Small automation shops, university labs and technical schools build their own test rigs, dispensers and pick-and-place stations. They need a ready-made linear slide: a table that runs straight along a guide when a shaft is turned. They order it from a catalogue and fit their own servo, sensors and controls, so it ships without any. It works level, table up or hanging, in indoor air with dust and stray chips but no washing down. It must be greased without taking the guide apart.

It bolts to base plates that customers already have, with M6 threads in two rows 46 mm apart, four to a row at 100 mm pitch. Their couplings and pulleys have 8 mm bores, and both shaft ends must take one. Their motor plates have a 50 mm pilot bore and four M4 clearance holes on a 56 by 40 mm rectangle, the 56 mm across the slide. Payloads are fixed with M6 screws.

The maker is a general mechanical firm with machining, sheet metal, welding, plastics moulding, heat treatment, grinding and finishing. It buys castings, forgings, extrusions, rubber goods and standard parts. It has no thread grinder, thread roller or straightening press.

| Need | Target or limit |
|---|---|
| Payload | 50 kg, centre up to 100 mm from the table's centre, sideways or lengthwise |
| Usable stroke | 180 mm |
| Travel per shaft turn | 10 mm, to suit existing drive settings |
| Speed | 450 mm/s |
| Working thrust | 700 N from a 400 W servo giving 1.27 N m |
| Dynamic load rating along the axis | 3,100 N |
| Backlash | 0.02 mm at most |
| Overall size | 630 × 125 × 75 mm at most |
| Mass | 14 kg at most |
| Volume | 1,000 a year |
| Factory cost | 550 euros at most |

---

**What the loads amount to**

Heights count from the mounting base, lengths from the middle of the rail.

Fifty kilograms is about 490 N. Placed 100 mm to one side, it makes 49 N m of roll. Placed 100 mm lengthwise, it makes the same moment in pitch. At 10 mm a turn, 450 mm/s means 2,700 rpm.

The hard stop is the other load case. Payload and carriage, about 53 kg, hold 5.4 J at 450 mm/s. Screw and rotor add about 2 J. A servo that keeps pushing adds 700 N × 6.5 mm = 4.5 J. The stops must take about 12 J, or 21 J if the servo pushes at its peak, often three times the rated torque.

**Ten millimetres a turn from a small servo**

A belt would need a pulley of 10 / π = 3.2 mm, or a reducer that brings cost and backlash. A sliding screw at about 50% efficiency gives 2π × 1.27 × 0.5 / 0.010 = 400 N, short of 700 N. A ball screw at about 90% gives 718 N, so I choose that.

The screw is 15 mm outside and about 12.5 mm at the groove's root, with 3.175 mm balls on a 15.75 mm circle. Over the 454 mm between bearing centres it buckles at about π² × 210,000 × 1,190 / 454² = 12 kN. Its first whirling speed, taken as a plain 12.5 mm shaft with hinged ends, is about 7,400 rpm.

**One steel channel as body and guide**

The obvious layout is an aluminium base with two bought rails and four carriages. Two 34 mm carriages beside a 48 mm nut flange take 116 mm of the 125 allowed. That leaves 9 mm for all gaps and walls, and the rails must be set parallel in every unit. A single steel U-rail, 86 × 42 × 440 mm, carries the raceways in its own walls, so one grinding set-up fixes their spacing. The cost limit favours it too.

The screw runs inside the channel, 31.5 mm above the base. Slung below the guide, its 26 mm bearings would raise the 68 mm height to 94 mm.

**Two blocks, and what they do to the stroke**

One block would bear the weight but tip more. Two 81 mm blocks at 110 mm pitch resist pitch about 13 times as stiffly: 2 × (55² + 81²/12) against 81²/12. The price is length. The rail's 440 mm, less 110 of pitch, 106 of block ends and 26 of buffers, leaves 198 mm. That is 180 mm usable with 9 mm to spare at each end.

Each block has four rows of 5.556 mm balls touching at 45 degrees, 15 balls under load in each. In roll, each block takes 24.5 N m on two rows with a 16.8 mm lever, about 730 N a row. With the weight added, that is about 60 N a ball. I estimate that a block bears 40 kN at rest.

**The nut is cut into a block**

A separate 28 mm nut would leave only 0.5 mm of block above it. So I cut the nut's groove in the block nearer the thrust bearings. One circuit of 2.5 turns keeps about 39 balls under load, and a bent tube under the block brings them back. The second block has a 17 mm clearance bore and follows through the table.

Both blocks are 16MnCr5, milled, carburised and form-ground. They share one body, so most of the machining is common.

**Holding 3,100 N at one end only**

A matched pair of 10 × 26 × 8 angular contact bearings sits in the 20 mm housing. Two collars and an M10 × 1 lock nut clamp the inner rings. A retainer clamps the outer rings, and its 50 mm rim is the customer's motor pilot. The weakest shaft section in the thrust's path is the 8.4 mm relief: 3,100 / 55.4 = 56 MPa. The lock nut's clamping force, the drive torque and the notch have still to be added. Pulling outward, the thrust puts 775 N on each of four M4 screws, or 88 MPa.

The 12 mm housing at the other end holds a 6000 bearing that slides in its bore, so the screw can grow. Bearings fixed at both ends would fight that growth.

**Stops, dirt and grease**

Two urethane buffers at each end should take about 17 J within 6.5 mm. This is an estimate to be tested, against the 12 J needed. It falls short of the 21 J at peak torque, so the buffers must grow or the buyer be asked to limit the torque. A pocket in each housing clears the grease nipple as they give.

Rubber seals wipe the rail at both ends and along the sides of each block, and a keyed acetal wiper at each end of the nut follows the screw's groove. The servo has hardly any torque to spare for drag, so the end seals' lips are only 0.6 mm thick at the edge. At 0.9 mm they would press (0.9 / 0.6)³ = 3.4 times as hard. The side seals' lips are nearly twice as long and press little. To save drag too, the fixed bearings have non-contact seals in place of rubbing ones. More dust may get in past both.

An aluminium cover passes between the table's wings. The slots beside it stay open for the table.

**Materials and processes at 1,000 a year**

- Rail: C45 drawn channel, milled, induction-hardened, straightened and ground on its base, ends and raceways. Drawing gives the channel, so little is milled away.
- Screw: C45. With no thread grinder or roller, its groove is chased soft, hardened and polished. A bought ground screw would give a lead class, but I judge it too dear for the 550 euro limit.
- Housings: C45, milled from flat bar. Retainer, collars and lock nut: C45, turned.
- Table and cover: aluminium extrusions, 6061 and 6063. In steel they would add about 1.9 kg, most of it on the moving table.
- End caps, turn guides, ball retainers and wipers: moulded acetal. Four caps to a slide make 4,000 a year, and their ball turns and grease channels come straight from the tool. This asks for draft and even walls.
- Seal plates: laser-cut DC01, with nitrile moulded on. Side seals: extruded nitrile.
- Bought: balls, bearings, circlip, dowels, sleeves, inserts, nipples, plugs and screws.

There are no cables or hoses. Three M2.5 holes in each rail wall can take a sensor strip.

**Letting the nut centre the housings**

Each block is filled with balls and closed with its caps. The screw is wound into the nut, and both blocks slide into the rail off a loading guide. The housings go on over 4 mm dowels in 4.4 mm holes, with their screws finger-tight. The blocks are then run to each end in turn, the nut centres that housing, and its screws are tightened. The nut stays about 195 mm from the floating bearing, so it centres that end loosely and the alignment there must be measured. Close dowel holes would instead force the screw to follow every drilling error. Table, cover and label go on last. The cover comes off again for the base screws and for greasing.

**Check against the brief**

- Payload, 50 kg at 100 mm: met, table up or hanging, at about 60 N a ball, where the estimated 40 kN on a block would mean about 1,900 N.
- Stroke: met, 180 mm usable of 198 mm.
- Travel per turn: met, 10 mm.
- Speed: met for whirling, 2,700 rpm against 7,400. Ball speed governs: 15.75 × 2,700 = 42,500, where 50,000 to 70,000 is usual for return tubes. A trial run must confirm it for the chased groove.
- Working thrust: probably missed, and to be tested. It needs 700 × 0.010 / (2π × 0.9) = 1.24 N m, which leaves 0.03 N m for drag. With heavier lips and rubbing bearing seals, drag might take 0.1 N m and cut steady thrust to about 660 N. If the lighter lips and non-contact seals leave half of that, thrust is still only about 690 N. Drag must come down to 0.03 N m, measured at 1.27 N m, or the buyer be asked now for a stronger servo or less thrust.
- Dynamic rating, 3,100 N: to be tested on the chased groove. If it holds, life at a steady 700 N is (3,100 / 700)³ = 87 million turns, or 870 km. I put the fixed bearings' static limit near 3.2 kN, too close for an estimate: the bearing maker's rating must confirm it, or a larger pair be drawn.
- Backlash: to be tested; balls are picked for 0.015 mm.
- Size: met, 563 × 112 × 68 mm of 630 × 125 × 75.
- Mass: met, 12.4 kg declared of 14 allowed; the pieces as drawn come to about 10.5 kg.
- Interfaces: met for the base rows, 8 mm shaft ends, 50 mm pilot, motor holes and M6 payload threads.
- Greasing: met, one nipple to each block with the cover off.
- Dust and chips: to be tested with the lighter seal lips, as the slots beside the cover stay open.
- Volume: not shown; machine hours for 1,000 a year are still to be worked out.
- Cost: not costed; parts and labour must be priced against 550 euros before release. The single rail, shared block body and chased screw serve it.

Some weak spots stay open. The screw has no lead class, because distortion from hardening stays in it. Its groove diameter must be measured along the stroke on the first article, since so slender a shaft is cut against a follow rest. The screw is straightened by hand, so its run-out needs measuring too. The hardened rail is too stiff for that: without a press, its straightening must be bought in, and its bow measured. The raceways need a wheel dressed to their arc that can run the full length. Chips can enter the side slots. The screw runs back under load, so an upright axis would need the customer's brake.

design.py (build123d, millimetres) builds the pieces and their assembly, and ends with product, the parts list, where each made piece names the folder of its shop programs. Its other words: bodies: what moves as one, the first standing still; joins: how the copies of a body hold; joints: a tree, each at 0 in the pose drawn; stops: copies that meet at the end of a range; couples: gears, screws, belts and cables; order: each copy with the way it comes from, and how far; show: about six seconds of the product at work; stands: false if it is held, hung or bolted down; mounted: what a wall, door or bench holds; carries: the load of its use; yearly: how many are made in a year; spec: the ratings, loads, sizes and flows of such a product; tools: tool points with their payload. Part 1 of 2:

FILE: design.py
"""Ball screw slide, size 46: two recirculating ball blocks in a steel U-rail, lead 10, with cover and table.

The long pieces, except the screw, are built with x along the slide and z up from the mounting base."""

import math
from functools import cache

from build123d import *


# ---- Rail
RAIL_L, RAIL_W, RAIL_H = 440, 86, 42
RAIL_CHAMFER = 1.5  # along the base
EDGE = 0.5  # broken edges and lead-ins
DEBURR = 0.3  # round both ends, and at the mouths of the holes in base and sides
CHANNEL_W, FLOOR, CHANNEL_R = 60, 12, 1
TROUGH_W, TROUGH_FLOOR = 26, 9  # room for the clamp of the nut's return tube
RELIEF_Y, RELIEF_H = 33.5, 12.5  # between the two raceways of a wall, for the caps' scoops
ENTRY, ENTRY_L = 0.3, 1  # lead-in for balls and seals, round both mouths of the channel and at both ends of a block's raceways
BASE_GROOVE_Y, BASE_GROOVE_W, BASE_GROOVE_DEEP = 13, 12, 1
BAND_Z, BAND_H, BAND_DEEP = 18.5, 10, 0.5
BASE_PITCH, BASE_ROWS, BASE_COUNT = 100, 46, 4
BASE_HOLE, BASE_BORE, BASE_BORE_DEEP = 6.6, 11, 6.5  # for ISO 4762 M6, fitted from inside
PIN_HOLE, PIN_HOLES = 7.5, [(-25, BASE_ROWS / 2), (125, -BASE_ROWS / 2)]
SENSOR_PITCH, SENSOR_Z, SENSOR_DEEP = 200, 27.5, 3.5
SENSOR_M = 2.5
BOLT_Y, BOLT_Z, BOLT_M, BOLT_DEEP = 36.5, (15, 37), 5, 9  # the housings' screws
DOWEL_D, DOWEL_L, DOWEL_Y, DOWEL_Z, DOWEL_IN = 4, 12, 38, 26, 7  # ISO 8734
DOWEL_PRESS, DOWEL_SLIP = 3.97, 4.4  # reamed in the rail, drilled in a housing: the pins guide it on, and leave it room to centre on the nut's axis

# ---- Guide: four rows of balls to a block, touching at 45 degrees
GUIDE_BALL = 5.556  # 7/32 inch
ROW_Y, ROW_Z = 29.3, (19.5, 30.5)
ROW_MID = sum(ROW_Z) / 2
RACE_R = 2.9  # 0.52 of the ball's diameter
RACE_SHIFT = (RACE_R - GUIDE_BALL / 2) / math.sqrt(2)  # of each groove's centre, across and up: no play, with balls picked in steps of 2 um
CROWN, CROWN_L = 0.02, 6  # a block's raceways fall away at both ends, so that a ball takes up its load gradually
TURN_R, RETURN_D = 4.5, 6  # the balls' half circle in a cap, and their way back
TURN_Y, RETURN_Y = ROW_Y - TURN_R, ROW_Y - 2 * TURN_R
BALL_PITCH, LOADED_BALLS, RETURNING_BALLS, TURN_ANGLES = 5.7, 15, 14, (70, 149)

# ---- Blocks
BLOCK_L, BLOCK_PITCH, BLOCK_Y = 81, 110, 28.8
BLOCK_BOTTOM, BLOCK_SHOULDER, BLOCK_TOP, PAD_W, BLOCK_CHAMFER = 13.5, 41.5, 46, 47.5, 1
SHOULDER_R = 1
PAD_HOLES, PAD_M, PAD_DEEP = (46, 30), 6, 9.5  # for the table
FOLLOWER_BORE = 17
SIDE_SEAL_Z, SIDE_SEAL_T, SIDE_SEAL_DEEP = 37.5, 2, 2.5  # its slot
CAP_SCREW_Y, CAP_SCREW_Z, CAP_SCREW_M, CAP_SCREW_DEEP = 13, 23, 3, 8.5
SLEEVE_D, SLEEVE_BORE, SLEEVE_L = 5, 3.2, 14  # two steel sleeves locate a cap and bear its screws' clamping force
SLEEVE_PRESS, SLEEVE_SLIP = 4.9, 5.03  # drilled in the cap, milled in the block
PEG_D, PEG_L, PEG_HOLE, PEG_X = 2.08, 2.5, 2, 20  # pressed pegs keep ball retainers and turn guides in place while a block is filled

# ---- End caps and seals
DRAFT = 1
CAP_T, CAP_INSET, CAP_FLOOR, CAP_BORE = 10, 0.3, 3, 16.5
SCOOP_PLAY = 0.25  # the scoop fills the rail's relief, so each turn's outer wall begins outside the balls' path and on its tangent
CHEEK_R, CHEEK_BACK = 2.6, 4  # beside the scoop, in the rail's raceway
SHUT_OFF = 5  # the lean of the window under each cheek, where the mould's halves shut on each other
GUIDE_R, GUIDE_L = 3.15, 19  # inner turn guide
GATE_ROOM_R, GATE_ROOM = 1.5, 0.6  # a pocket at each end of its seat clears the stub of its gate, either way round
MOULD_PLAY = 0.1  # a side, round a trapped moulding
RETAINER_T, RETAINER_H = 3.6, 8.4
TONGUE_L, TONGUE_T, TONGUE_H = 3, 1.2, 2.4
PORT_Y, PORT_Z, PORT_M, PORT_BOSS = 17, 39, 6, 10  # for a DIN 71412 nipple, whose hexagon stands clear of the seal plate, or a plug
INSERT_D, INSERT_L = 7, 8  # the seat of the port's heat-set insert
WELL_D, WELL_DEEP, WELL_CONE, OUTLET_D = 5, 1.5, 0.4, 2  # under the insert
CUSHION_D, CUSHION_H = 8, 0.3  # two pads sink into the end seal, which so keeps the cap pressed on the block
GREASE_W, GREASE_DEEP = 1.5, 1.5  # channels in the cap's inner face
GREASE_TOP, GREASE_LOW, GREASE_SIDE, GREASE_LOOP, GREASE_TEE, GREASE_CORNER = 43.8, 35.8, 14.5, 21, 19.5, 2
METER_W, METER_DEEP = 0.8, 0.5  # two narrow spurs give the nut about as much grease as a ball row
GREASE_HOLE, GREASE_HOLE_Y, GREASE_HOLE_DEEP = 3.5, 9.8, 6  # they lead past the wiper; the follower's face shuts them
CAP_CORES = [  # pockets that keep the walls even: y, z, width, height, depth
    *[(*size, CAP_T - CAP_FLOOR) for size in (
        (0, 18.2, 17, 4.4), (13.2, 17.1, 4.4, 3.2), (7.3, 23.2, 2.4, 2.4), (12.7, 30.6, 4.6, 6.4), (9.3, 38.3, 3, 3),
        (0, 42.8, 22, 2.2), (23.6, 37, 2.4, 2.4), (-PORT_Y, PORT_Z + 0.5, 8, 8))],
    (24.5, ROW_MID, 13.8, 2.2, 4), (18.3, 18.5, 2.4, 5.4, 3.2), (18.3, 30.5, 2.4, 6, 3.2),  # between and behind the ball turns
]
SEAL_T, SEAL_WEB, SEAL_BORE = 1.5, 0.8, 16
SQUEEZE = 0.2  # the rail bends each slanted rubber lip by this much, and a slot squeezes each face of a side seal's foot
SEAL_LIP_FLARE, SEAL_LIP_T = 1.3, 0.6  # the end seal's lip leans out toward the dirt, and is thin to keep its drag low
DAM_H, DAM_PLAY = 1.8, 0.1  # shuts the corner between that lip and a side seal's
SIDE_SEAL_L = BLOCK_L + 2 * CAP_T  # from end seal to end seal
SIDE_FOOT, SIDE_LIP_RISE, SIDE_LIP_ROOT, SIDE_LIP_TIP = 2.2, 3.2, 1.2, 0.4
BOSS_PLAY = 0.4  # in seal and plate, on the diameter
PLATE_T, PLATE_INSET, PLATE_R = 1, 0.8, 1
CAP_STACK = CAP_T + SEAL_T + PLATE_T
SLEEVE_IN = SLEEVE_L - CAP_T - SEAL_T
BLOCK_END = BLOCK_L / 2 + CAP_STACK  # from a block's middle to the face that meets the buffers

# ---- Ball screw 15 x 10, right-handed
AXIS_Z = 31.5
SCREW_D, LEAD, BALL_CIRCLE, NUT_BALL = 15, 10, 15.75, 3.175
ARCH_R, BACKLASH = 1.75, 0.015  # the backlash is set by picking the balls' size
ARCH_SHIFT = (ARCH_R - NUT_BALL / 2) / math.sqrt(2) - BACKLASH / 8  # gothic arch, square to the helix: two arcs, each centred this far off the ball, along and across
TIP_D, TIP_ENDS = 8, (-285, 278)  # h7, for a coupling or pulley
JOURNAL_D = 10  # h5 under the clamped pair
FLOATING_JOURNAL_D = JOURNAL_D + 0.01  # a press fit for the 6000 bearing
LOCK_PITCH, LOCK_THREAD_L, LOCK_RELIEF_D, LOCK_RELIEF_W = 1, 13.5, 8.4, 2
LOCK_CREST_D = 9.96  # M10 x 1-6g: the bearing pair passes over it
STRAIGHTNESS = 0.03  # run-out between its centres, as straightened after the quench
CLIP_GROOVE_D, CLIP_GROOVE_W = 9.6, 1.1  # DIN 471, 10 x 1
CENTRE_D, CENTRE_DEEP = 3.5, 3  # 60 degree centres

# ---- Nut: one circuit with a return tube
NUT_BORE, NUT_TURNS, NUT_BALLS = 17, 2.5, 56
NUT_START, NUT_END = -27.5, 3  # along the block: where the balls come in, and where the thread stops
CLEAR_BORE = 19.5  # round the screw, beyond the thread
TUBE_D, TUBE_WALL, TUBE_BEND = 4.5, 0.4, 7  # its bore passes the balls even where a bend leaves it oval
TUBE_MOUTH, LEG_OUT = 3, 0.7  # the tube's ends lie this far under the screw's axis, and this far on along its groove
THROAT_D, THROAT_L = 3.8, TUBE_MOUTH - 0.2  # beyond each seat of the tube, it keeps the balls in line between tube and groove
TUBE_SEAT, TUBE_SLOT, TUBE_POCKET_L, TUBE_PINCH = 4.6, 5, 5, 0.04
TUBE_BED = TUBE_D - TUBE_PINCH  # the clamp presses the tube into it
NOTCH_DEEP, NOTCHES = 3, [(2.2, 2), (-1.7, 2)]  # two cones leave a tapered tongue that dips into the screw's groove and clears it by 0.2
PICKUP_ANGLE, PICKUP_TIP = 30, 0.2  # of the tongue's flanks and bevelled back, and its thickness at the tip
FUNNEL_D, FUNNEL_OFF = 3.8, 0.2  # lead-in on the side of the mouth that faces the tongue
CLAMP_L, CLAMP_W, CLAMP_T, CLAMP_HOLES, CLAMP_M, CLAMP_DEEP = 31, 9, 1.5, 22, 3, 5.5
WIPER_D, WIPER_W = 21, 4  # its seat
WIPER_L, WIPER_LIP, WIPER_GAP = WIPER_W - MOULD_PLAY, 1, 0.1  # a labyrinth: the lip follows the screw's crest and groove at this gap
KEY_D, KEY_Z = 3, AXIS_Z - WIPER_D / 2  # a key on the wiper's rim keeps its tooth in step with the nut's thread
LEAD_ANGLE = math.atan(LEAD / (math.pi * BALL_CIRCLE))
TUBE_X = NUT_START + NUT_TURNS * LEAD / 2
TUBE_Z = BLOCK_BOTTOM + TUBE_BED - TUBE_D / 2
LEGS = [(NUT_START - LEG_OUT, BALL_CIRCLE / 2), (NUT_START + NUT_TURNS * LEAD + LEG_OUT, -BALL_CIRCLE / 2)]
THROATS = [(x + math.copysign(LEG_OUT / 2, y), y) for x, y in LEGS]  # midway between a leg and the groove
SEAT_DEEP = AXIS_Z - THROAT_L - BLOCK_BOTTOM
TUBE_SPAN = math.dist(*LEGS)
TUBE_SKEW = math.degrees(math.atan2(LEGS[1][1] - LEGS[0][1], LEGS[1][0] - LEGS[0][0]))
TUBE_RISE = AXIS_Z - TUBE_MOUTH - TUBE_Z

# ---- Housings and bearings
HOUSING_W, HOUSING_BOTTOM, HOUSING_TOP = 85, 0.5, 62
FIXED_T, FLOATING_T = 20, 12
REBATE_Y, REBATE_Z, REBATE_R, FIXED_REBATE_L = 41, 57.5, 2.5, 14.2  # for the cover's lips
BOLT_HOLE, BOLT_BORE, BOLT_SUNK, BOLT_NOTCH = 5.5, 9.5, 6.5, 10
BEARING_D, BEARING_W = 26, 8  # 7000 pair and 6000
SHOULDER_T, SHOULDER_D = 2, 21
FLOATING_DEEP, FLOATING_HOLE = 10, 11
FLANGE_D = 50  # h7: the bearing retainer is the pilot for a motor bracket or belt housing, as on a 60 mm servo flange
FLANGE_T, FLANGE_BORE, FLANGE_HOLES = 7, 15, 27
FLANGE_M, FLANGE_DEEP, FLANGE_HOLE, FLANGE_SINK, FLANGE_SUNK = 4, 7, 4.5, 7.5, 4.2
FLANGE_GAP = 0.4  # the flange stands off the housing, so its spigot clamps even a pair that is 0.25 short
SPIGOT_D, SPIGOT_L = BEARING_D - 0.02, FIXED_T - SHOULDER_T - 2 * BEARING_W + FLANGE_GAP  # centres it in the bearings' bore
MOTOR_HOLES = (56, 40)  # M4, for a belt housing
COLLAR_D, COLLAR_BORE, COLLAR_L = 14, 10.03, 10
LOCK_D, LOCK_AF, LOCK_L, SET_M = 19, 16, 10, 3
BUFFER_D, BUFFER_L, BUFFER_Y, BUFFER_Z = 14, 13, 22.5, 27  # 95 Shore A: a pair takes 17 J within 6.5 mm, and has 8.3 to its screws' heads
BUFFER_FLOOR, BUFFER_BORE, BUFFER_M, BUFFER_DEEP = 3, 6, 3, 6
NIPPLE_POCKET, NIPPLE_POCKET_DEEP = 8, 8  # a grease nipple dips in here when the buffers give
M3_CLEAR = 3.4
PAIR_X = -RAIL_L / 2 - SHOULDER_T  # inner face of the bearing pair
THREAD_ENDS = (PAIR_X + COLLAR_L, RAIL_L / 2)
LOCK_X = PAIR_X - 2 * BEARING_W - COLLAR_L  # the lock nut's face
JOURNAL_ENDS = (LOCK_X - LOCK_L - 2, RAIL_L / 2 + FLOATING_T + 2)
CLIP_X = RAIL_L / 2 + BEARING_W

# ---- Table, cover and label
HEIGHT = 68
TABLE_L, TABLE_W, TABLE_CHAMFER = BLOCK_PITCH + BLOCK_L, 112, 2
TABLE_T, WING_W = 11, 11
RIB_W, RIB_H, RIB_PLAY = 3, 1.5, 0.15  # two ribs locate the table on the blocks
WORK_ROWS, WORK_M, WORK_DEEP = 100, 6, 12  # for the payload
COVER_L, COVER_W, COVER_T, COVER_CHAMFER = RAIL_L + 2 * FLOATING_T, 88, 2, 1.5
LIP_T, LIP_Z = 2.5, 58.5
COVER_HOLES, COVER_M, COVER_DEEP = (RAIL_L + FLOATING_T, 44), 4, 7.5
LABEL_L, LABEL_H, LABEL_T, LABEL_R, LABEL_X = 80, 7, 0.2, 0.8, 144

CARRIAGE_X = 41.5  # the table's middle, from the rail's
STROKE = RAIL_L - BLOCK_PITCH - 2 * BLOCK_END - 2 * BUFFER_L  # 198 between the buffers

PITCH = {2.5: 0.45, 3: 0.5, 4: 0.7, 5: 0.8, 6: 1}  # ISO coarse threads
TAP_DRILL = {2.5: 2.05, 3: 2.5, 4: 3.3, 5: 4.2, 6: 5}
RUN_OUT = 2.5  # pitches of drilled hole under a blind thread
UP, DOWN = (Align.CENTER, Align.CENTER, Align.MIN), (Align.CENTER, Align.CENTER, Align.MAX)
SIDES = (-1, 1)


def grid(along, across, at=(0, 0)):
    """The four corners of a hole pattern."""
    return [(at[0] + i * along / 2, at[1] + j * across / 2) for i in SIDES for j in SIDES]


BASE_HOLES = [((k - (BASE_COUNT - 1) / 2) * BASE_PITCH, s * BASE_ROWS / 2) for s in SIDES for k in range(BASE_COUNT)]
SENSOR_X = (-SENSOR_PITCH, 0, SENSOR_PITCH)
BOLTS = [(s * BOLT_Y, z) for s in SIDES for z in BOLT_Z]
DOWELS = [(s * DOWEL_Y, DOWEL_Z) for s in SIDES]
BUFFERS = [(s * BUFFER_Y, BUFFER_Z) for s in SIDES]
RETURNS = [(s * RETURN_Y, z) for s in SIDES for z in ROW_Z]
CAP_SCREWS = [(s * CAP_SCREW_Y, CAP_SCREW_Z) for s in SIDES]
PEGS = [(s * PEG_X, 0) for s in SIDES]
GREASE_HOLES = [(s * GREASE_HOLE_Y, AXIS_Z) for s in SIDES]
CLAMP_SCREWS = [(TUBE_X + s * CLAMP_HOLES / 2, 0) for s in SIDES]
TABLE_SCREWS = [p for s in SIDES for p in grid(*PAD_HOLES, (s * BLOCK_PITCH / 2, 0))]
WORK_HOLES = [p for s in SIDES for p in grid(PAD_HOLES[0], WORK_ROWS, (s * BLOCK_PITCH / 2, 0))]


def end_face(x, way):
    """A plane across the slide at x that looks along way; its own y is the height."""
    return Plane((x, 0, 0), x_dir=(0, way, 0), z_dir=(way, 0, 0))


def underside(z):
    """A plane at height z that looks down; its own y is the slide's -y."""
    return Plane((0, 0, z), x_dir=(1, 0, 0), z_dir=(0, 0, -1))


def hole(d, depth):
    """A plain hole under each current location."""
    Cylinder(d / 2, depth, align=DOWN, mode=Mode.SUBTRACT)


def tapped(m, depth):
    """A blind thread under each current location, with its drilled run-out."""
    hole(m, depth)
    hole(TAP_DRILL[m], depth + RUN_OUT * PITCH[m])


def lead_in(d, size=EDGE):
    """A 45 degree chamfer at the mouth of a hole under each current location."""
    Cone(d / 2, d / 2 + size, size, align=DOWN, mode=Mode.SUBTRACT)


def reamed(d, depth):
    """A dowel hole under each current location."""
    hole(d, depth)
    hole(DOWEL_D - 0.2, depth + 0.5)
    lead_in(d, 0.3)


def race_centres(toward):
    """Centres of the four grooves' arcs: toward -1 in the rail, +1 in a block."""
    return [(s * (ROW_Y + toward * RACE_SHIFT), z + toward * up * RACE_SHIFT) for s in SIDES for up, z in zip(SIDES, ROW_Z)]


def raceway_line(length, crown=0):
    """Radius and place along a raceway, from end to end."""
    end = [(RACE_R + ENTRY, length / 2), (RACE_R + crown, length / 2 - ENTRY_L)] + [(RACE_R, length / 2 - CROWN_L)] * bool(crown)
    return [(r, -x) for r, x in end] + end[::-1]


def channel_section(grow=0):
    """The inside of the rail, or a line that runs along it at a distance."""
    with BuildSketch() as channel:
        with Locations((0, FLOOR - grow)):
            Rectangle(CHANNEL_W + 2 * grow, RAIL_H - FLOOR + grow, align=(Align.CENTER, Align.MIN))
        fillet(channel.vertices().group_by(Axis.Y)[0], CHANNEL_R)
        with Locations((0, TROUGH_FLOOR - grow)):
            Rectangle(TROUGH_W + 2 * grow, FLOOR - TROUGH_FLOOR, align=(Align.CENTER, Align.MIN))
        fillet(channel.vertices().group_by(Axis.Y)[0], CHANNEL_R)
        with Locations((0, ROW_MID)):
            Rectangle(2 * (RELIEF_Y + grow), RELIEF_H + 2 * grow)
        with Locations(race_centres(-1)):
            Circle(RACE_R + grow)
    return channel.sketch


@cache
def flared_channel(start, end, length):
    """The channel's section, grown by start at z = 0 and by end at z = length."""
    with BuildPart() as flare:
        for z, grow in ((0, start), (length, end)):
            with BuildSketch(Plane.XY.offset(z)):
                add(channel_section(grow))
        loft(ruled=True)
    return flare.part


def block_outline(inset=0):
    """A block seen from its end, without its grooves."""
    y, pad = BLOCK_Y - inset, PAD_W / 2 - inset
    low, shoulder, top = BLOCK_BOTTOM + inset, BLOCK_SHOULDER - inset, BLOCK_TOP - inset
    half = [(y - BLOCK_CHAMFER, low), (y, low + BLOCK_CHAMFER), (y, shoulder), (pad, shoulder), (pad, top)]
    with BuildSketch() as outline:
        Polygon(*half, *[(-u, v) for u, v in reversed(half)], align=None)
    return outline.sketch


def side_seal_slots():
    """They run through a block and both its caps."""
    with BuildSketch() as slots:
        with Locations([(s * BLOCK_Y, SIDE_SEAL_Z) for s in SIDES]):
            Rectangle(2 * SIDE_SEAL_DEEP, SIDE_SEAL_T)
    return slots.sketch


def arch_depth():
    """From the ball's centre to the bottom of a gothic arch."""
    return math.sqrt(ARCH_R**2 - ARCH_SHIFT**2) - ARCH_SHIFT


def flank(way, degrees):
    """The point of the gothic arch at that angle from its bottom, as a plane through the axis shows it: distance from the groove's middle, radius."""
    across = ARCH_R * math.sin(math.radians(degrees)) - ARCH_SHIFT
    out = BALL_CIRCLE / 2 + way * (ARCH_R * math.cos(math.radians(degrees)) - ARCH_SHIFT)
    aside = across * math.sin(LEAD_ANGLE)
    return across * math.cos(LEAD_ANGLE) + LEAD * math.atan2(aside, out) / math.tau, math.hypot(out, aside)


@cache
def ball_groove(way):
    """One turn of the gothic arch about z, from the x axis: way -1 for the screw, +1 for the nut. Its section stands square to the balls' path."""
    r = BALL_CIRCLE / 2
    half = ARCH_R - ARCH_SHIFT
    with BuildPart() as groove:
        with BuildLine() as path:
            Helix(LEAD, LEAD, r)
        with BuildSketch(Plane((r, 0, 0), x_dir=(1, 0, 0), z_dir=(0, math.cos(LEAD_ANGLE), math.sin(LEAD_ANGLE)))):
            with BuildLine():
                lips = [(-way * ARCH_SHIFT, s * half) for s in SIDES]
                for s, lip in zip(SIDES, lips):
                    RadiusArc(lip, (way * arch_depth(), 0), s * way * ARCH_R)
                Line(*lips)
            make_face()
        sweep(path=path.line, is_frenet=True)
    return groove.part


def make_rail():
    with BuildPart() as rail:
        with BuildSketch(Plane.YZ) as section:
            Rectangle(RAIL_W, RAIL_H, align=(Align.CENTER, Align.MIN))
            chamfer(section.vertices().group_by(Axis.Y)[0], RAIL_CHAMFER)
            add(channel_section(), mode=Mode.SUBTRACT)
            chamfer(section.vertices().group_by(Axis.Y)[-1], EDGE)
            with Locations([(s * BASE_GROOVE_Y, 0) for s in SIDES]):
                Trapezoid(BASE_GROOVE_W, BASE_GROOVE_DEEP, 45, align=(Align.CENTER, Align.MIN), mode=Mode.SUBTRACT)
            with Locations([(s * RAIL_W / 2, BAND_Z) for s in SIDES]):
                Rectangle(2 * BAND_DEEP, BAND_H, mode=Mode.SUBTRACT)
        extrude(amount=RAIL_L / 2, both=True)
        with BuildSketch() as plan:
            Rectangle(RAIL_L, RAIL_W)
            chamfer(plan.vertices(), DEBURR)
        extrude(amount=RAIL_H, mode=Mode.INTERSECT)
        with BuildSketch(Plane.XZ) as side:
            Rectangle(RAIL_L, RAIL_H, align=(Align.CENTER, Align.MIN))
            chamfer(side.vertices(), DEBURR)
        extrude(amount=RAIL_W / 2, both=True, mode=Mode.INTERSECT)
        with Locations((0, 0, FLOOR)):
            with Locations(BASE_HOLES):
                hole(BASE_HOLE, FLOOR)
                hole(BASE_BORE, BASE_BORE_DEEP)
            with Locations(PIN_HOLES):
                hole(PIN_HOLE, FLOOR)
        for d, spots in ((BASE_HOLE, BASE_HOLES), (PIN_HOLE, PIN_HOLES)):
            with Locations([Plane((x, y, 0), z_dir=(0, 0, -1)) for x, y in spots]):
                lead_in(d, DEBURR)
        for s in SIDES:
            with Locations([Plane((x, s * RAIL_W / 2, SENSOR_Z), z_dir=(0, s, 0)) for x in SENSOR_X]):
                tapped(SENSOR_M, SENSOR_DEEP)
                lead_in(SENSOR_M, DEBURR)
            with Locations(end_face(s * RAIL_L / 2, s)):
                with Locations((0, 0, -2 * ENTRY_L)):
                    add(flared_channel(-ENTRY, ENTRY, 2 * ENTRY_L), mode=Mode.SUBTRACT)
                with Locations(BOLTS):
                    tapped(BOLT_M, BOLT_DEEP)
                with Locations(DOWELS):
                    reamed(DOWEL_PRESS, DOWEL_IN + 0.5)
    return rail.part


def make_follower_block():
    with BuildPart() as block:
        add(block_body())
        with Locations(end_face(BLOCK_L / 2, 1)):
            with Locations((0, AXIS_Z)):
                hole(FOLLOWER_BORE, BLOCK_L)
    return block.part


@cache
def block_body():
    """What both blocks share."""
    with BuildPart() as block:
        with BuildSketch(Plane.YZ) as section:
            add(block_outline())
            fillet(section.vertices().group_by(Axis.Y)[-2].sort_by(Axis.X)[1:3], SHOULDER_R)
            with Locations(RETURNS):
                Circle(RETURN_D / 2, mode=Mode.SUBTRACT)
            add(side_seal_slots(), mode=Mode.SUBTRACT)
        extrude(amount=BLOCK_L / 2, both=True)
        for y, z in race_centres(1):
            with BuildSketch(Plane((0, y, z))):
                Polygon((BLOCK_L / 2, 0), *[(x, r) for r, x in raceway_line(BLOCK_L, CROWN)[::-1]], (-BLOCK_L / 2, 0), align=None)
            revolve(axis=Axis((0, y, z), (1, 0, 0)), mode=Mode.SUBTRACT)
        with Locations((0, 0, BLOCK_TOP)):
            with Locations(grid(*PAD_HOLES)):
                tapped(PAD_M, PAD_DEEP)
        for s in SIDES:
            with Locations(end_face(s * BLOCK_L / 2, s)):
                with Locations(CAP_SCREWS):
                    tapped(CAP_SCREW_M, CAP_SCREW_DEEP)
                    hole(SLEEVE_SLIP, SLEEVE_IN)
                    lead_in(SLEEVE_SLIP, 0.3)
                with Locations(RETURNS):
                    lead_in(RETURN_D, 0.3)
            with Locations([Plane((x, s * BLOCK_Y, ROW_MID), z_dir=(0, s, 0)) for x, _ in PEGS]):
                hole(PEG_HOLE, PEG_L + 0.5)
                lead_in(PEG_HOLE, 0.3)
    return block.part


def make_nut_block():
    axis = Plane((NUT_START, 0, AXIS_Z), x_dir=(0, 1, 0), z_dir=(1, 0, 0))
    turns = range(-1, math.ceil((NUT_END - NUT_START) / LEAD))
    groove = ball_groove(1)
    with BuildPart() as block:
        add(block_body())
        with Locations(end_face(BLOCK_L / 2, 1)):
            with Locations((0, AXIS_Z)):
                hole(NUT_BORE, BLOCK_L)
                hole(CLEAR_BORE, BLOCK_L / 2 - NUT_END)
        for s in SIDES:
            with Locations(end_face(s * BLOCK_L / 2, s)):
                with Locations((0, AXIS_Z)):
                    hole(WIPER_D, WIPER_W)
                    lead_in(WIPER_D, 0.3)
                with Locations((0, KEY_Z)):
                    hole(KEY_D, WIPER_W)
        for k in turns:
            with Locations(axis.offset(k * LEAD)):
                add(groove, mode=Mode.SUBTRACT)
        with Locations(end_face(-BLOCK_L / 2, -1)):  # grease passes the wiper here
            with Locations(GREASE_HOLES):
                hole(GREASE_HOLE, GREASE_HOLE_DEEP)
        with Locations([(x, y, AXIS_Z - THROAT_L) for x, y in LEGS]):
            hole(TUBE_SEAT, SEAT_DEEP)
        with Locations([(x, y, AXIS_Z) for x, y in THROATS]):
            hole(THROAT_D, THROAT_L)
        bed = Plane((TUBE_X, 0, BLOCK_BOTTOM)).rotated((0, 0, TUBE_SKEW))
        with BuildSketch(bed):
            SlotCenterToCenter(TUBE_SPAN, TUBE_SLOT)
        extrude(amount=TUBE_BED, mode=Mode.SUBTRACT)
        with BuildSketch(bed):  # deeper under the tube's two bends
            with Locations([(s * (TUBE_SPAN - TUBE_POCKET_L) / 2, 0) for s in SIDES]):
                SlotCenterToCenter(TUBE_POCKET_L, TUBE_SLOT)
        extrude(amount=TUBE_D / 2 + TUBE_BEND, mode=Mode.SUBTRACT)
        with Locations(underside(BLOCK_BOTTOM)):
            with Locations(CLAMP_SCREWS):
                tapped(CLAMP_M, CLAMP_DEEP)
    return block.part


def screw_profile():
    """Radius and place of each corner of the turned shaft, from the fixed end."""
    tip, journal, seat, body = TIP_D / 2, JOURNAL_D / 2, FLOATING_JOURNAL_D / 2, SCREW_D / 2
    relief = JOURNAL_ENDS[0] + LOCK_THREAD_L
    return [
        (tip - EDGE, TIP_ENDS[0]), (tip, TIP_ENDS[0] + EDGE), (tip, JOURNAL_ENDS[0]),
        (journal, JOURNAL_ENDS[0] + journal - tip),
        (journal, relief), (LOCK_RELIEF_D / 2, relief), (LOCK_RELIEF_D / 2, relief + LOCK_RELIEF_W), (journal, relief + LOCK_RELIEF_W),
        (journal, THREAD_ENDS[0]), (body - EDGE, THREAD_ENDS[0]), (body, THREAD_ENDS[0] + EDGE),
        (body, THREAD_ENDS[1] - EDGE), (body - EDGE, THREAD_ENDS[1]), (seat, THREAD_ENDS[1]),
        (seat, CLIP_X), (CLIP_GROOVE_D / 2, CLIP_X), (CLIP_GROOVE_D / 2, CLIP_X + CLIP_GROOVE_W), (seat, CLIP_X + CLIP_GROOVE_W),
        (seat, JOURNAL_ENDS[1] - EDGE), (seat - EDGE, JOURNAL_ENDS[1]), (tip, JOURNAL_ENDS[1]),
        (tip, TIP_ENDS[1] - EDGE), (tip - EDGE, TIP_ENDS[1]),
    ]


def make_screw():
    groove = ball_groove(-1)
    turns = range(math.floor(THREAD_ENDS[0] / LEAD), math.ceil(THREAD_ENDS[1] / LEAD) + 1)
    with BuildPart() as screw:
        with BuildSketch(Plane.XZ):
            Polygon((0, TIP_ENDS[0] + CENTRE_DEEP), (CENTRE_D / 2, TIP_ENDS[0]), *screw_profile(),
                    (CENTRE_D / 2, TIP_ENDS[1]), (0, TIP_ENDS[1] - CENTRE_DEEP), align=None)
        revolve(axis=Axis.Z)
        for k in turns:
            with Locations((0, 0, k * LEAD)):
                add(groove, mode=Mode.SUBTRACT)
    return screw.part


def housing_plate(thick, rebate):
    """What both housings share. The face at x = 0 lies against the rail."""
    with BuildPart() as plate:
        with BuildSketch(Plane.YZ) as outline:
            with Locations((0, HOUSING_BOTTOM)):
                Rectangle(HOUSING_W, HOUSING_TOP - HOUSING_BOTTOM, align=(Align.CENTER, Align.MIN))
            chamfer(outline.vertices().group_by(Axis.Y)[0], EDGE)
        extrude(amount=thick)
        with BuildSketch(Plane.XY.offset(REBATE_Z)):
            with Locations([(0, s * (REBATE_Y + REBATE_R)) for s in SIDES]):
                SlotOverall(2 * rebate, 2 * REBATE_R)
        extrude(amount=HOUSING_TOP - REBATE_Z, mode=Mode.SUBTRACT)
        with Locations(end_face(0, -1)):
            with Locations(BOLTS):
                hole(BOLT_HOLE, thick)
            with Locations(DOWELS):
                hole(DOWEL_SLIP, thick)
                lead_in(DOWEL_SLIP, 0.3)
            with Locations(BUFFERS):
                tapped(BUFFER_M, BUFFER_DEEP)
            with Locations((-PORT_Y, PORT_Z)):
                hole(NIPPLE_POCKET, NIPPLE_POCKET_DEEP)
        with Locations([((COVER_HOLES[0] - RAIL_L) / 2, s * COVER_HOLES[1] / 2, HOUSING_TOP) for s in SIDES]):
            tapped(COVER_M, COVER_DEEP)
    return plate.part


def make_fixed_housing():
    with BuildPart() as housing:
        add(housing_plate(FIXED_T, FIXED_REBATE_L))
        with Locations(end_face(FIXED_T, 1)):
            with Locations((0, AXIS_Z)):
                hole(SHOULDER_D, FIXED_T)
                hole(BEARING_D, FIXED_T - SHOULDER_T)  # H7, for two 7000 bearings
                lead_in(BEARING_D, 0.3)
            with Locations(BOLTS):
                hole(BOLT_BORE, BOLT_SUNK)
            with Locations(grid(FLANGE_HOLES, FLANGE_HOLES, (0, AXIS_Z)) + grid(*MOTOR_HOLES, (0, AXIS_Z))):
                tapped(FLANGE_M, FLANGE_DEEP)
    return housing.part


def make_floating_housing():
    with BuildPart() as housing:
        add(housing_plate(FLOATING_T, FLOATING_T + REBATE_R))
        with Locations(end_face(0, -1)):
            with Locations((0, AXIS_Z)):
                hole(FLOATING_HOLE, FLOATING_T)
                hole(BEARING_D, FLOATING_DEEP)  # H7, the 6000 bearing slides in it
                lead_in(BEARING_D, 0.3)
        with BuildSketch(end_face(FLOATING_T, 1)):  # open notches for the screws' heads
            with Locations([(math.copysign(HOUSING_W / 2, y), z) for y, z in BOLTS]):
                SlotCenterToCenter(HOUSING_W - 2 * BOLT_Y, BOLT_NOTCH)
        extrude(amount=-BOLT_SUNK, mode=Mode.SUBTRACT)
    return housing.part


def make_bearing_retainer():
    with BuildPart() as retainer:
        with BuildSketch():
            Circle(FLANGE_D / 2)
        extrude(amount=FLANGE_T)
        chamfer(retainer.edges().sort_by(Axis.Z)[-1], EDGE)
        Cylinder(SPIGOT_D / 2, SPIGOT_L, align=DOWN)
        chamfer(retainer.edges().sort_by(Axis.Z)[0], 0.3)
        with Locations(underside(-SPIGOT_L)):
            hole(SHOULDER_D, SPIGOT_L)  # it bears on the outer ring only
        with Locations((0, 0, FLANGE_T)):
            hole(FLANGE_BORE, FLANGE_T)
            with Locations(grid(FLANGE_HOLES, FLANGE_HOLES)):
                hole(FLANGE_HOLE, FLANGE_T)
                hole(FLANGE_SINK, FLANGE_SUNK)
    return retainer.part


def make_collar():
    with BuildPart() as collar:
        with BuildSketch():
            Circle(COLLAR_D / 2)
            Circle(COLLAR_BORE / 2, mode=Mode.SUBTRACT)
        extrude(amount=COLLAR_L)
        chamfer(collar.edges().filter_by(GeomType.CIRCLE), 0.3)
    return collar.part


def make_lock_nut():
    with BuildPart() as nut:
        Cylinder(LOCK_D / 2, LOCK_L, align=UP)
        chamfer(nut.edges().filter_by(GeomType.CIRCLE), EDGE)
        Box(LOCK_AF, LOCK_AF, LOCK_L, rotation=(0, 0, 45), align=UP, mode=Mode.INTERSECT)
        with Locations((0, 0, LOCK_L)):
            hole(JOURNAL_D, LOCK_L)  # M10 x 1
        with Locations(Plane((LOCK_D / 2, 0, LOCK_L / 2), z_dir=(1, 0, 0))):
            hole(SET_M, LOCK_D / 2)
    return nut.part


def make_buffer():
    with BuildPart() as buffer:
        with BuildSketch():
            Circle(BUFFER_D / 2)
        extrude(amount=BUFFER_L, taper=DRAFT)
        fillet(buffer.edges().sort_by(Axis.Z)[-1], EDGE)
        with BuildSketch(Plane.XY.offset(BUFFER_FLOOR)):
            Circle(BUFFER_BORE / 2)
        extrude(amount=BUFFER_L - BUFFER_FLOOR, taper=-DRAFT, mode=Mode.SUBTRACT)
        with Locations((0, 0, BUFFER_FLOOR)):
            hole(M3_CLEAR, BUFFER_FLOOR)
    return buffer.part


def table_section():
    with BuildSketch() as section:
        with Locations((0, BLOCK_TOP)):
            Rectangle(TABLE_W, HEIGHT - BLOCK_TOP, align=(Align.CENTER, Align.MIN))
        chamfer(section.vertices().group_by(Axis.Y)[0], TABLE_CHAMFER)
        with Locations((0, BLOCK_TOP + TABLE_T)):  # the cover passes between the wings
            RectangleRounded(TABLE_W - 2 * WING_W, HEIGHT, EDGE, align=(Align.CENTER, Align.MIN), mode=Mode.SUBTRACT)
        chamfer(section.vertices().group_by(Axis.Y)[-1], EDGE)
        with Locations([(s * (PAD_W / 2 + RIB_PLAY + RIB_W / 2), BLOCK_TOP) for s in SIDES]):
            Rectangle(RIB_W, RIB_H, align=(Align.CENTER, Align.MAX))
        chamfer(section.vertices().group_by(Axis.Y)[0], EDGE)
    return section.sketch


def make_table():
    with BuildPart() as table:
        with BuildSketch(Plane.YZ):
            add(table_section())
        extrude(amount=TABLE_L / 2, both=True)
        with Locations([(x, y, BLOCK_TOP + TABLE_T) for x, y in TABLE_SCREWS]):
            hole(BASE_HOLE, TABLE_T)
            hole(BASE_BORE, BASE_BORE_DEEP)
        with Locations([(x, y, HEIGHT) for x, y in WORK_HOLES]):
            tapped(WORK_M, WORK_DEEP)
    return table.part


def cover_section():
    with BuildSketch() as section:
        with Locations((0, LIP_Z)):
            Rectangle(COVER_W, HOUSING_TOP + COVER_T - LIP_Z, align=(Align.CENTER, Align.MIN))
        chamfer(section.vertices().group_by(Axis.Y)[-1], COVER_CHAMFER)
        with Locations((0, HOUSING_TOP)):
            RectangleRounded(COVER_W - 2 * LIP_T, HEIGHT, 0.4, align=(Align.CENTER, Align.MAX), mode=Mode.SUBTRACT)
        fillet(section.vertices().group_by(Axis.Y)[0], 0.4)
    return section.sketch


def make_cover():
    with BuildPart() as cover:
        with BuildSketch(Plane.YZ):
            add(cover_section())
        extrude(amount=COVER_L / 2, both=True)
        with Locations([(x, y, HOUSING_TOP + COVER_T) for x, y in grid(*COVER_HOLES)]):
            hole(FLANGE_HOLE, COVER_T)
    return cover.part


def make_label():
    with BuildPart() as label:
        with BuildSketch():
            RectangleRounded(LABEL_L, LABEL_H, LABEL_R)
        extrude(amount=LABEL_T)
    return label.part


def cap_blank():
    """The end cap's outside. It lies on a block's end at z = 0; its y is the height."""
    with BuildPart() as blank:
        with BuildSketch():
            add(block_outline(CAP_INSET))
            with Locations([(s * ROW_Y, ROW_MID) for s in SIDES]):
                SlotCenterToCenter(ROW_Z[1] - ROW_Z[0], 2 * CHEEK_R, rotation=90)
            with Locations((0, ROW_MID)):
                Rectangle(2 * (RELIEF_Y - SCOOP_PLAY), RELIEF_H - 2 * SCOOP_PLAY)
            add(side_seal_slots(), mode=Mode.SUBTRACT)
        extrude(amount=CAP_T, taper=DRAFT)
    return blank.part


def grease_lines():
    """The port's feed, and the two branches from its fork to the lanes beside the bore. The near one loops round the port, so both are equally long."""
    c, drop = GREASE_CORNER, GREASE_TOP - GREASE_LOW
    far = [(drop - GREASE_SIDE, GREASE_TOP), (-GREASE_SIDE, GREASE_LOW), (-GREASE_SIDE, GREASE_LOW - c)]
    near = [(GREASE_LOOP - c, GREASE_TOP), (GREASE_LOOP, GREASE_TOP - c), (GREASE_LOOP, GREASE_LOW + c), (GREASE_LOOP - c, GREASE_LOW),
            (GREASE_SIDE + c, GREASE_LOW), (GREASE_SIDE, GREASE_LOW - c)]
    length = lambda line: sum(map(math.dist, line, line[1:]))
    fork = ((far[0][0] + near[0][0] + length(near) - length(far)) / 2, GREASE_TOP)
    return [(PORT_Y, PORT_Z), (fork[0] + GREASE_TOP - PORT_Z, PORT_Z), fork], [fork, *far], [fork, *near]


def grease_channel(line, wide=GREASE_W, deep=GREASE_DEEP):
    with BuildSketch() as plan:
        for a, b in zip(line, line[1:]):
            SlotCenterPoint((Vector(a) + Vector(b)) / 2, b, wide)
    extrude(plan.sketch, amount=deep)


@cache
def cap_ways():
    """All that is sunk into the cap's inner face: ball turns, seats and grease channels."""
    flare = CHEEK_BACK * math.tan(math.radians(SHUT_OFF))
    with BuildPart() as ways:
        for up, z in zip(SIDES, ROW_Z):
            with BuildSketch():
                with Locations((TURN_Y, z)):
                    SlotCenterToCenter(2 * TURN_R, RETURN_D)
                split(bisect_by=Plane.YZ.offset(TURN_Y))
            revolve(axis=Axis((TURN_Y, 0, 0), (0, -1, 0)), revolution_arc=180)
            with BuildSketch():  # the cheek begins where it has a wall; till then the rail's raceway guides the ball
                with Locations((ROW_Y - flare, z)):
                    Circle(RETURN_D / 2 + flare)
                with Locations((ROW_Y, ROW_MID)):
                    Rectangle(4 * TURN_R, RELIEF_H - 2 * SCOOP_PLAY, mode=Mode.SUBTRACT)
            extrude(amount=CHEEK_BACK, taper=SHUT_OFF)
        for radius, beyond in ((GUIDE_R + MOULD_PLAY, MOULD_PLAY), (GATE_ROOM_R, GATE_ROOM)):  # the turn guide's seat, and its two pockets
            with BuildSketch(Plane.XZ.offset(-ROW_MID)):
                with Locations((TURN_Y, 0)):
                    Circle(radius)
                split(bisect_by=Plane.XZ, keep=Keep.BOTTOM)
            extrude(amount=GUIDE_L / 2 + beyond, both=True)
        with Locations((TURN_Y, ROW_MID)):
            Cylinder(PEG_HOLE / 2, GUIDE_R + PEG_L + 0.5, align=UP)
        with Locations((BLOCK_Y + TONGUE_T / 2, ROW_MID)):
            Box(TONGUE_T + 2 * MOULD_PLAY, TONGUE_H + 2 * MOULD_PLAY, TONGUE_L, align=UP)
        knee = GREASE_TEE - 1  # each lane ends midway between its two turns
        grease_channel([(GREASE_SIDE, GREASE_LOW - GREASE_CORNER), (GREASE_SIDE, ROW_MID + knee - GREASE_SIDE), (knee, ROW_MID), (GREASE_TEE, ROW_MID)])
        grease_channel([(GREASE_TEE, z) for z in ROW_Z])
        grease_channel([(GREASE_SIDE, AXIS_Z), (GREASE_HOLE_Y + METER_W, AXIS_Z)], METER_W, METER_DEEP)
        mirror(about=Plane.YZ)
        for line in grease_lines():
            grease_channel(line)
    return ways.part


def make_end_cap():
    with BuildPart() as cap:
        add(cap_blank())
        add(cap_ways(), mode=Mode.SUBTRACT)
        for y, z, w, h, deep in CAP_CORES:
            with BuildSketch(Plane.XY.offset(CAP_T)):
                with Locations([(y, z), (-y, z)] if y > 0 else [(y, z)]):
                    if w == h:
                        Circle(w / 2)
                    else:
                        RectangleRounded(w, h, 1)
            extrude(amount=-deep, taper=DRAFT, mode=Mode.SUBTRACT)
        with BuildSketch(Plane.XY.offset(CAP_T)):
            with Locations((0, AXIS_Z)):
                Circle(CAP_BORE / 2)
        extrude(amount=-CAP_T, taper=DRAFT, mode=Mode.SUBTRACT)
        with Locations([(y, z, CAP_T + CUSHION_H) for y, z in CAP_SCREWS]):
            Cylinder(CUSHION_D / 2, CUSHION_H, align=DOWN)
            hole(SLEEVE_PRESS, CAP_T + CUSHION_H)
        with BuildSketch(Plane.XY.offset(CAP_T)):
            with Locations((PORT_Y, PORT_Z)):
                Circle(PORT_BOSS / 2)
        extrude(amount=CAP_STACK - CAP_T, taper=DRAFT)
        with Locations((PORT_Y, PORT_Z, CAP_STACK)):
            hole(INSERT_D, INSERT_L)
            hole(WELL_D, INSERT_L + WELL_DEEP)
            hole(OUTLET_D, CAP_STACK)
            with Locations((0, 0, -INSERT_L)):  # the shoulder that stops the insert, as the drill's point leaves it
                Cone(WELL_D / 2, INSERT_D / 2, WELL_CONE, align=DOWN, mode=Mode.SUBTRACT)
    return cap.part


def make_turn_guide():
    with BuildPart() as guide:
        with BuildSketch():
            Rectangle(GUIDE_R, GUIDE_L, align=(Align.MIN, Align.CENTER))
            with Locations([(TURN_R, z - ROW_MID) for z in ROW_Z]):
                Circle(RETURN_D / 2, mode=Mode.SUBTRACT)
        revolve(axis=Axis((0, 0, 0), (0, -1, 0)), revolution_arc=180)
        Cylinder(PEG_D / 2, GUIDE_R + PEG_L, align=UP)
        chamfer(guide.edges().sort_by(Axis.Z)[-1], 0.3)
    return guide.part


def make_ball_retainer():
    """It lies on a block's side at z = 0, between the two rows."""
    with BuildPart() as retainer:
        with BuildSketch(Plane.YZ):
            Rectangle(RETAINER_H, RETAINER_T, align=(Align.CENTER, Align.MIN))
            with Locations([(z - ROW_MID, ROW_Y - BLOCK_Y) for z in ROW_Z]):
                Circle(RETURN_D / 2, mode=Mode.SUBTRACT)
                Rectangle(RETURN_D, ROW_Y - BLOCK_Y, align=(Align.CENTER, Align.MAX), mode=Mode.SUBTRACT)
        extrude(amount=BLOCK_L / 2 - MOULD_PLAY, both=True)
        Box(BLOCK_L + 2 * (TONGUE_L - 2 * MOULD_PLAY), TONGUE_H, TONGUE_T, align=UP)
        chamfer([edge for k in (0, -1) for edge in retainer.edges().group_by(Axis.X)[k]], 0.3)
        with Locations(PEGS):
            Cylinder(PEG_D / 2, PEG_L, align=DOWN)
        chamfer(retainer.edges().group_by(Axis.Z)[0], 0.3)
    return retainer.part


def seal_holes(round_screws):
    with BuildSketch() as holes:
        with Locations((0, AXIS_Z)):
            Circle(SEAL_BORE / 2)
        with Locations(CAP_SCREWS):
            Circle(round_screws / 2)
        with Locations((PORT_Y, PORT_Z)):
            Circle((PORT_BOSS + BOSS_PLAY) / 2)
    return holes.sketch


def plate_outline():
    with BuildSketch() as outline:
        add(block_outline(PLATE_INSET))
        fillet(outline.vertices(), PLATE_R)
    return outline.sketch


def make_seal_plate():
    with BuildPart() as plate:
        with BuildSketch():
            add(plate_outline())
            add(seal_holes(M3_CLEAR), mode=Mode.SUBTRACT)
        extrude(amount=PLATE_T)
    return plate.part


@cache
def seal_back():
    """The solid that the back of the end seal's lip encloses."""
    top = BLOCK_SHOULDER - CAP_INSET
    with BuildPart() as back:
        add(flared_channel(SQUEEZE - SEAL_LIP_FLARE, SQUEEZE, SEAL_T + PLATE_T))
        split(bisect_by=Plane.XZ.offset(-top))
        with BuildSketch():
            with Locations((0, top)):
                Rectangle(CHANNEL_W - 2 * DAM_PLAY, DAM_H, align=(Align.CENTER, Align.MAX))
        extrude(amount=SEAL_T + PLATE_T)
    return back.part


def make_end_seal():
    """As moulded: the rail's floor, walls and raceways bend its lip inward."""
    free = SEAL_T + PLATE_T - SEAL_WEB
    tip = SQUEEZE - SEAL_LIP_T
    with BuildPart() as seal:
        add(seal_back())
        with Locations((0, 0, SEAL_WEB)):
            add(flared_channel(tip - SEAL_LIP_FLARE * free / (SEAL_T + PLATE_T), tip, free), mode=Mode.SUBTRACT)
        extrude(block_outline(CAP_INSET), amount=SEAL_WEB)
        extrude(plate_outline(), amount=SEAL_T)
        extrude(seal_holes(SLEEVE_D + BOSS_PLAY), amount=SEAL_T, mode=Mode.SUBTRACT)
    return seal.part


def side_seal_section():
    """As extruded: the slot squeezes its foot, and the rail's wall bends its thin lip, which leans up toward the dirt."""
    low, reach = -SIDE_SEAL_T / 2 - SQUEEZE, SIDE_SEAL_DEEP + CHANNEL_W / 2 - BLOCK_Y + SQUEEZE
    tip = Vector(reach, low + SIDE_LIP_RISE)
    back = tip + Vector(SIDE_LIP_TIP, 0).rotate(Axis.Z, 150)
    return [(0, low), (SIDE_FOOT, low), (tip.X, tip.Y), (back.X, back.Y), (SIDE_FOOT, low + SIDE_LIP_ROOT), (SIDE_FOOT, -low), (0, -low)]


def make_side_seal():
    with BuildPart() as seal:
        with BuildSketch(Plane.YZ):
            Polygon(*side_seal_section(), align=None)
        extrude(amount=SIDE_SEAL_L / 2, both=True)
    return seal.part


def wiper_hole():
    """The screw's cross-section, as wide as the lip's thickness and its gap need: a circle with a tooth that fills the ball groove."""
    half = []
    for degrees in (25, 35, 45, 55, 65, 75):
        along_axis, radius = flank(-1, degrees)
        along_axis -= WIPER_LIP / 2 + WIPER_GAP * math.sin(math.radians(degrees))
        half.append((radius + WIPER_GAP * math.cos(math.radians(degrees)), math.tau * along_axis / LEAD))
    tooth = [(s * r * math.sin(turn), -r * math.cos(turn)) for s in SIDES for r, turn in half[::s]]
    with BuildSketch() as opening:
        with BuildLine():
            Spline(*tooth)
            Polyline(tooth[0], (tooth[0][0], -SCREW_D), (tooth[-1][0], -SCREW_D), tooth[-1])
        make_face()
        Circle(SCREW_D / 2 + WIPER_GAP, mode=Mode.INTERSECT)
    with BuildSketch() as hole_outline:
        Circle(SCREW_D / 2 + WIPER_GAP)
        add(opening.sketch, mode=Mode.SUBTRACT)
    return hole_outline.sketch


def make_wiper():
    with BuildPart() as wiper:
        with BuildSketch():
            Circle(WIPER_D / 2 - MOULD_PLAY)
            with Locations((0, KEY_Z - AXIS_Z)):
                Circle(KEY_D / 2 - MOULD_PLAY)
        extrude(amount=WIPER_L, taper=DRAFT)
        with BuildSketch(Plane.XY.offset(WIPER_LIP)):
            Circle(NUT_BORE / 2)
        extrude(amount=WIPER_L - WIPER_LIP, taper=-DRAFT, mode=Mode.SUBTRACT)
        extrude(wiper_hole(), amount=WIPER_LIP, mode=Mode.SUBTRACT)
    return wiper.part

def tube_path():
    """The return tube's centre line: its back along x, its legs upward."""
    with BuildLine(Plane.XZ) as path:
        FilletPolyline((-TUBE_SPAN / 2, TUBE_RISE), (-TUBE_SPAN / 2, 0), (TUBE_SPAN / 2, 0), (TUBE_SPAN / 2, TUBE_RISE), radius=TUBE_BEND)
    return path.wire()


def tube_mouths():
    """The tube's two ends: x runs on with the screw's groove, y toward the screw."""
    return [Location((end * TUBE_SPAN / 2, 0, TUBE_RISE), (0, 0, 90 - 90 * end - TUBE_SKEW)) for end in SIDES]


def make_return_tube():
    slope, bore = math.tan(math.radians(PICKUP_ANGLE)), TUBE_D / 2 - TUBE_WALL
    with BuildPart() as tube:
        with BuildSketch(Plane((-TUBE_SPAN / 2, 0, TUBE_RISE))):
            Circle(TUBE_D / 2)
            Circle(bore, mode=Mode.SUBTRACT)
        sweep(path=tube_path())
        with Locations(tube_mouths()):
            with Locations(NOTCHES):
                Cone(0, NOTCH_DEEP * slope, NOTCH_DEEP, align=DOWN, mode=Mode.SUBTRACT)
            with Locations((0, -FUNNEL_OFF)):
                Cone(0, FUNNEL_D / 2, FUNNEL_D / 2 / slope, align=DOWN, mode=Mode.SUBTRACT)
            with Locations(Location((0, bore + PICKUP_TIP, 0), (PICKUP_ANGLE, 0, 0))):
                Box(TUBE_D, TUBE_WALL, 4 * TUBE_WALL, align=(Align.CENTER, Align.MIN, Align.CENTER), mode=Mode.SUBTRACT)
    return tube.part


def make_tube_clamp():
    with BuildPart() as clamp:
        with BuildSketch():
            SlotOverall(CLAMP_L, CLAMP_W)
            with GridLocations(CLAMP_HOLES, 0, 2, 1):
                Circle(M3_CLEAR / 2, mode=Mode.SUBTRACT)
        extrude(amount=CLAMP_T)
    return clamp.part


# ---- Bought pieces
CAP_HEADS = {3: (5.5, 2.5), 4: (7, 3), 5: (8.5, 4), 6: (10, 5)}  # ISO 4762: head, key
BUTTON_HEADS = {3: (5.7, 1.65, 2), 4: (7.6, 2.2, 2.5)}  # ISO 7380: head, height, key
BEARING_SPLIT = (15.1, 15.3)  # where the turning and the standing part of a bearing end
NIPPLE_THREAD, NIPPLE_AF, NIPPLE_HEX = 5.5, 7, 3  # DIN 71412 A
NIPPLE_HEAD = [(0, 0), (3, 0), (2.45, 1.4), (2.45, 2.8), (3.25, 3.8), (3.25, 4.9), (1.6, 7.5), (0, 7.5)]
PLUG_L = 6
SET_L, SET_TIP_D, SET_TIP_OUT, SET_TIP_IN = 4, 1.4, 0.7, 0.8
CLIP_T, CLIP_B, CLIP_LUG, CLIP_LUG_W, CLIP_GAP, CLIP_HOLE = 1, 1.8, 3.3, 3, 2.4, 1.5


def socket(key, top, depth):
    with BuildPart() as recess:
        with BuildSketch(Plane.XY.offset(top)):
            RegularPolygon(key / 2, 6, major_radius=False)
        extrude(amount=-depth)
    return recess.part


def make_cap_screw(m, length):
    head, key = CAP_HEADS[m]
    with BuildPart() as screw:
        Cylinder(head / 2, m, align=UP)
        chamfer(screw.edges().sort_by(Axis.Z)[-1], 0.1 * m)
        Cylinder(m / 2, length, align=DOWN)
        chamfer(screw.edges().sort_by(Axis.Z)[0], 0.1 * m)
        add(socket(key, m, 0.55 * m), mode=Mode.SUBTRACT)
    return screw.part


def make_button_screw(m, length):
    head, high, key = BUTTON_HEADS[m]
    with BuildPart() as screw:
        with BuildSketch(Plane.XZ):
            with BuildLine():
                rim, crown = (head / 2, 0.15 * high), (0.6 * key, high)
                Polyline(crown, (0, high), (0, -length), (0.4 * m, -length), (m / 2, 0.1 * m - length), (m / 2, 0), (head / 2, 0), rim)
                RadiusArc(crown, rim, 0.6 * head)
            make_face()
        revolve(axis=Axis.Z)
        add(socket(key, high, 0.6 * high), mode=Mode.SUBTRACT)
    return screw.part


def make_insert():
    with BuildPart() as insert:
        Cylinder(INSERT_D / 2, INSERT_L, align=DOWN)
        hole(PORT_M, INSERT_L)
    return insert.part


def make_sleeve():
    with BuildPart() as sleeve:
        with BuildSketch():
            Circle(SLEEVE_D / 2)
            Circle(SLEEVE_BORE / 2, mode=Mode.SUBTRACT)
        extrude(amount=SLEEVE_L)
        chamfer(sleeve.edges().filter_by(GeomType.CIRCLE).group_by(SortBy.RADIUS)[-1], 0.2)
    return sleeve.part


def make_plug():
    with BuildPart() as plug:
        Cylinder(PORT_M / 2, PLUG_L, align=DOWN)
        chamfer(plug.edges().sort_by(Axis.Z)[0], 0.6)
        add(socket(PORT_M / 2, 0, 2.3), mode=Mode.SUBTRACT)
    return plug.part


def make_set_screw():
    with BuildPart() as screw:
        with Locations((0, 0, SET_TIP_OUT)):
            Cylinder(SET_M / 2, SET_L - SET_TIP_OUT, align=UP)
        chamfer(screw.edges().filter_by(GeomType.CIRCLE), 0.3)
        with Locations((0, 0, SET_TIP_OUT + SET_TIP_IN)):
            hole(SET_TIP_D, SET_TIP_IN)
        add(socket(SET_M / 2, SET_L, 1.2), mode=Mode.SUBTRACT)
    return screw.part


def make_set_screw_tip():
    with BuildPart() as tip:
        Cylinder(SET_TIP_D / 2, SET_TIP_OUT + SET_TIP_IN, align=UP)
        chamfer(tip.edges().sort_by(Axis.Z)[0], 0.1)
    return tip.part


def make_nipple():
    with BuildPart() as nipple:
        Cylinder(PORT_M / 2, NIPPLE_THREAD, align=DOWN)
        chamfer(nipple.edges().group_by(Axis.Z)[0], 0.6)
        with BuildSketch():
            RegularPolygon(NIPPLE_AF / 2, 6, major_radius=False)
        extrude(amount=NIPPLE_HEX)
        with BuildSketch(Plane.XZ):
            with Locations((0, NIPPLE_HEX)):
                Polygon(*NIPPLE_HEAD, align=None)
        revolve(axis=Axis.Z)
        with Locations((0, 0, NIPPLE_HEX)):
            hole(2.5, NIPPLE_HEX + NIPPLE_THREAD)
    return nipple.part


def make_circlip():
    inner, across = CLIP_GROOVE_D / 2, (CLIP_GAP + CLIP_LUG_W) / 2
    with BuildPart() as ring:
        with BuildSketch():
            with Locations((0, 0.2 * CLIP_B)):
                Circle(inner + 0.8 * CLIP_B)
            with Locations([(s * across, -0.6 * inner) for s in SIDES]):
                Rectangle(CLIP_LUG_W, inner + CLIP_LUG, align=(Align.CENTER, Align.MAX))
            Circle(inner + CLIP_LUG, mode=Mode.INTERSECT)
            Circle(inner, mode=Mode.SUBTRACT)
            Rectangle(CLIP_GAP, inner + 2 * CLIP_LUG, align=(Align.CENTER, Align.MAX), mode=Mode.SUBTRACT)
            down = math.sqrt((inner + CLIP_LUG - CLIP_HOLE) ** 2 - across**2)
            with Locations([(s * across, -down) for s in SIDES]):
                Circle(CLIP_HOLE / 2, mode=Mode.SUBTRACT)
        extrude(amount=CLIP_T)
    return ring.part


def make_dowel():
    with BuildPart() as pin:
        Cylinder(DOWEL_D / 2, DOWEL_L, align=UP)
        chamfer(pin.edges().filter_by(GeomType.CIRCLE), 0.4)
    return pin.part


def make_ball(d):
    with BuildPart() as ball:
        Sphere(d / 2)
    return ball.part


def make_inner_ring():
    with BuildPart() as ring:
        with BuildSketch():
            Circle(BEARING_SPLIT[0] / 2)
            Circle(JOURNAL_D / 2, mode=Mode.SUBTRACT)
        extrude(amount=BEARING_W)
        chamfer(ring.edges().filter_by(GeomType.CIRCLE).group_by(SortBy.RADIUS)[0], 0.3)
    return ring.part


def make_outer_ring():
    """With the balls, cage and shields, which lie back from its faces."""
    with BuildPart() as ring:
        with BuildSketch():
            Circle(BEARING_D / 2)
            Circle(BEARING_SPLIT[1] / 2, mode=Mode.SUBTRACT)
        extrude(amount=BEARING_W)
        chamfer(ring.edges().filter_by(GeomType.CIRCLE).group_by(SortBy.RADIUS)[-1], 0.3)
        with Locations(Plane.XY.offset(BEARING_W), underside(0)):
            hole(SHOULDER_D, 0.3)
    return ring.part


# ---- Where the pieces lie
LYING = Location((0, 0, HEIGHT), (180, 0, 0))  # from the slide's own frame to the assembly's
BLOCK_X = [CARRIAGE_X + s * BLOCK_PITCH / 2 for s in SIDES]  # nut block, follower
BLOCK_ENDS = [(x + s * BLOCK_L / 2, s) for x in BLOCK_X for s in SIDES]
BLOCK_SIDES = [(x, s) for x in BLOCK_X for s in SIDES]


def place(x=0, y=0, z=0, turn=(0, 0, 0)):
    return LYING * Location((x, y, z), turn)


def facing(x, way, u=0, height=AXIS_Z, out=0):
    """On the end face at x, looking along way: u across it, out beyond it."""
    return LYING * end_face(x, way).location * Pos(u, height, out)


def point(x, y, z):
    return [x, -y, HEIGHT - z]


def circuit(part):
    """One guide circuit's balls, along and across a block: those in its "straights", or in its turn at end -1 or +1."""
    if part == "straights":
        return [((k - (n - 1) / 2) * BALL_PITCH, y) for n, y in ((LOADED_BALLS, ROW_Y), (RETURNING_BALLS, RETURN_Y)) for k in range(n)]
    return [(part * (BLOCK_L / 2 + TURN_R * math.sin(a)), TURN_Y + TURN_R * math.cos(a)) for a in map(math.radians, TURN_ANGLES)]


GUIDE_BALLS = [(block, part, (x + u, s * v, z)) for block, x in enumerate(BLOCK_X) for part in (-1, "straights", 1)
               for s in SIDES for z in ROW_Z for u, v in circuit(part)]
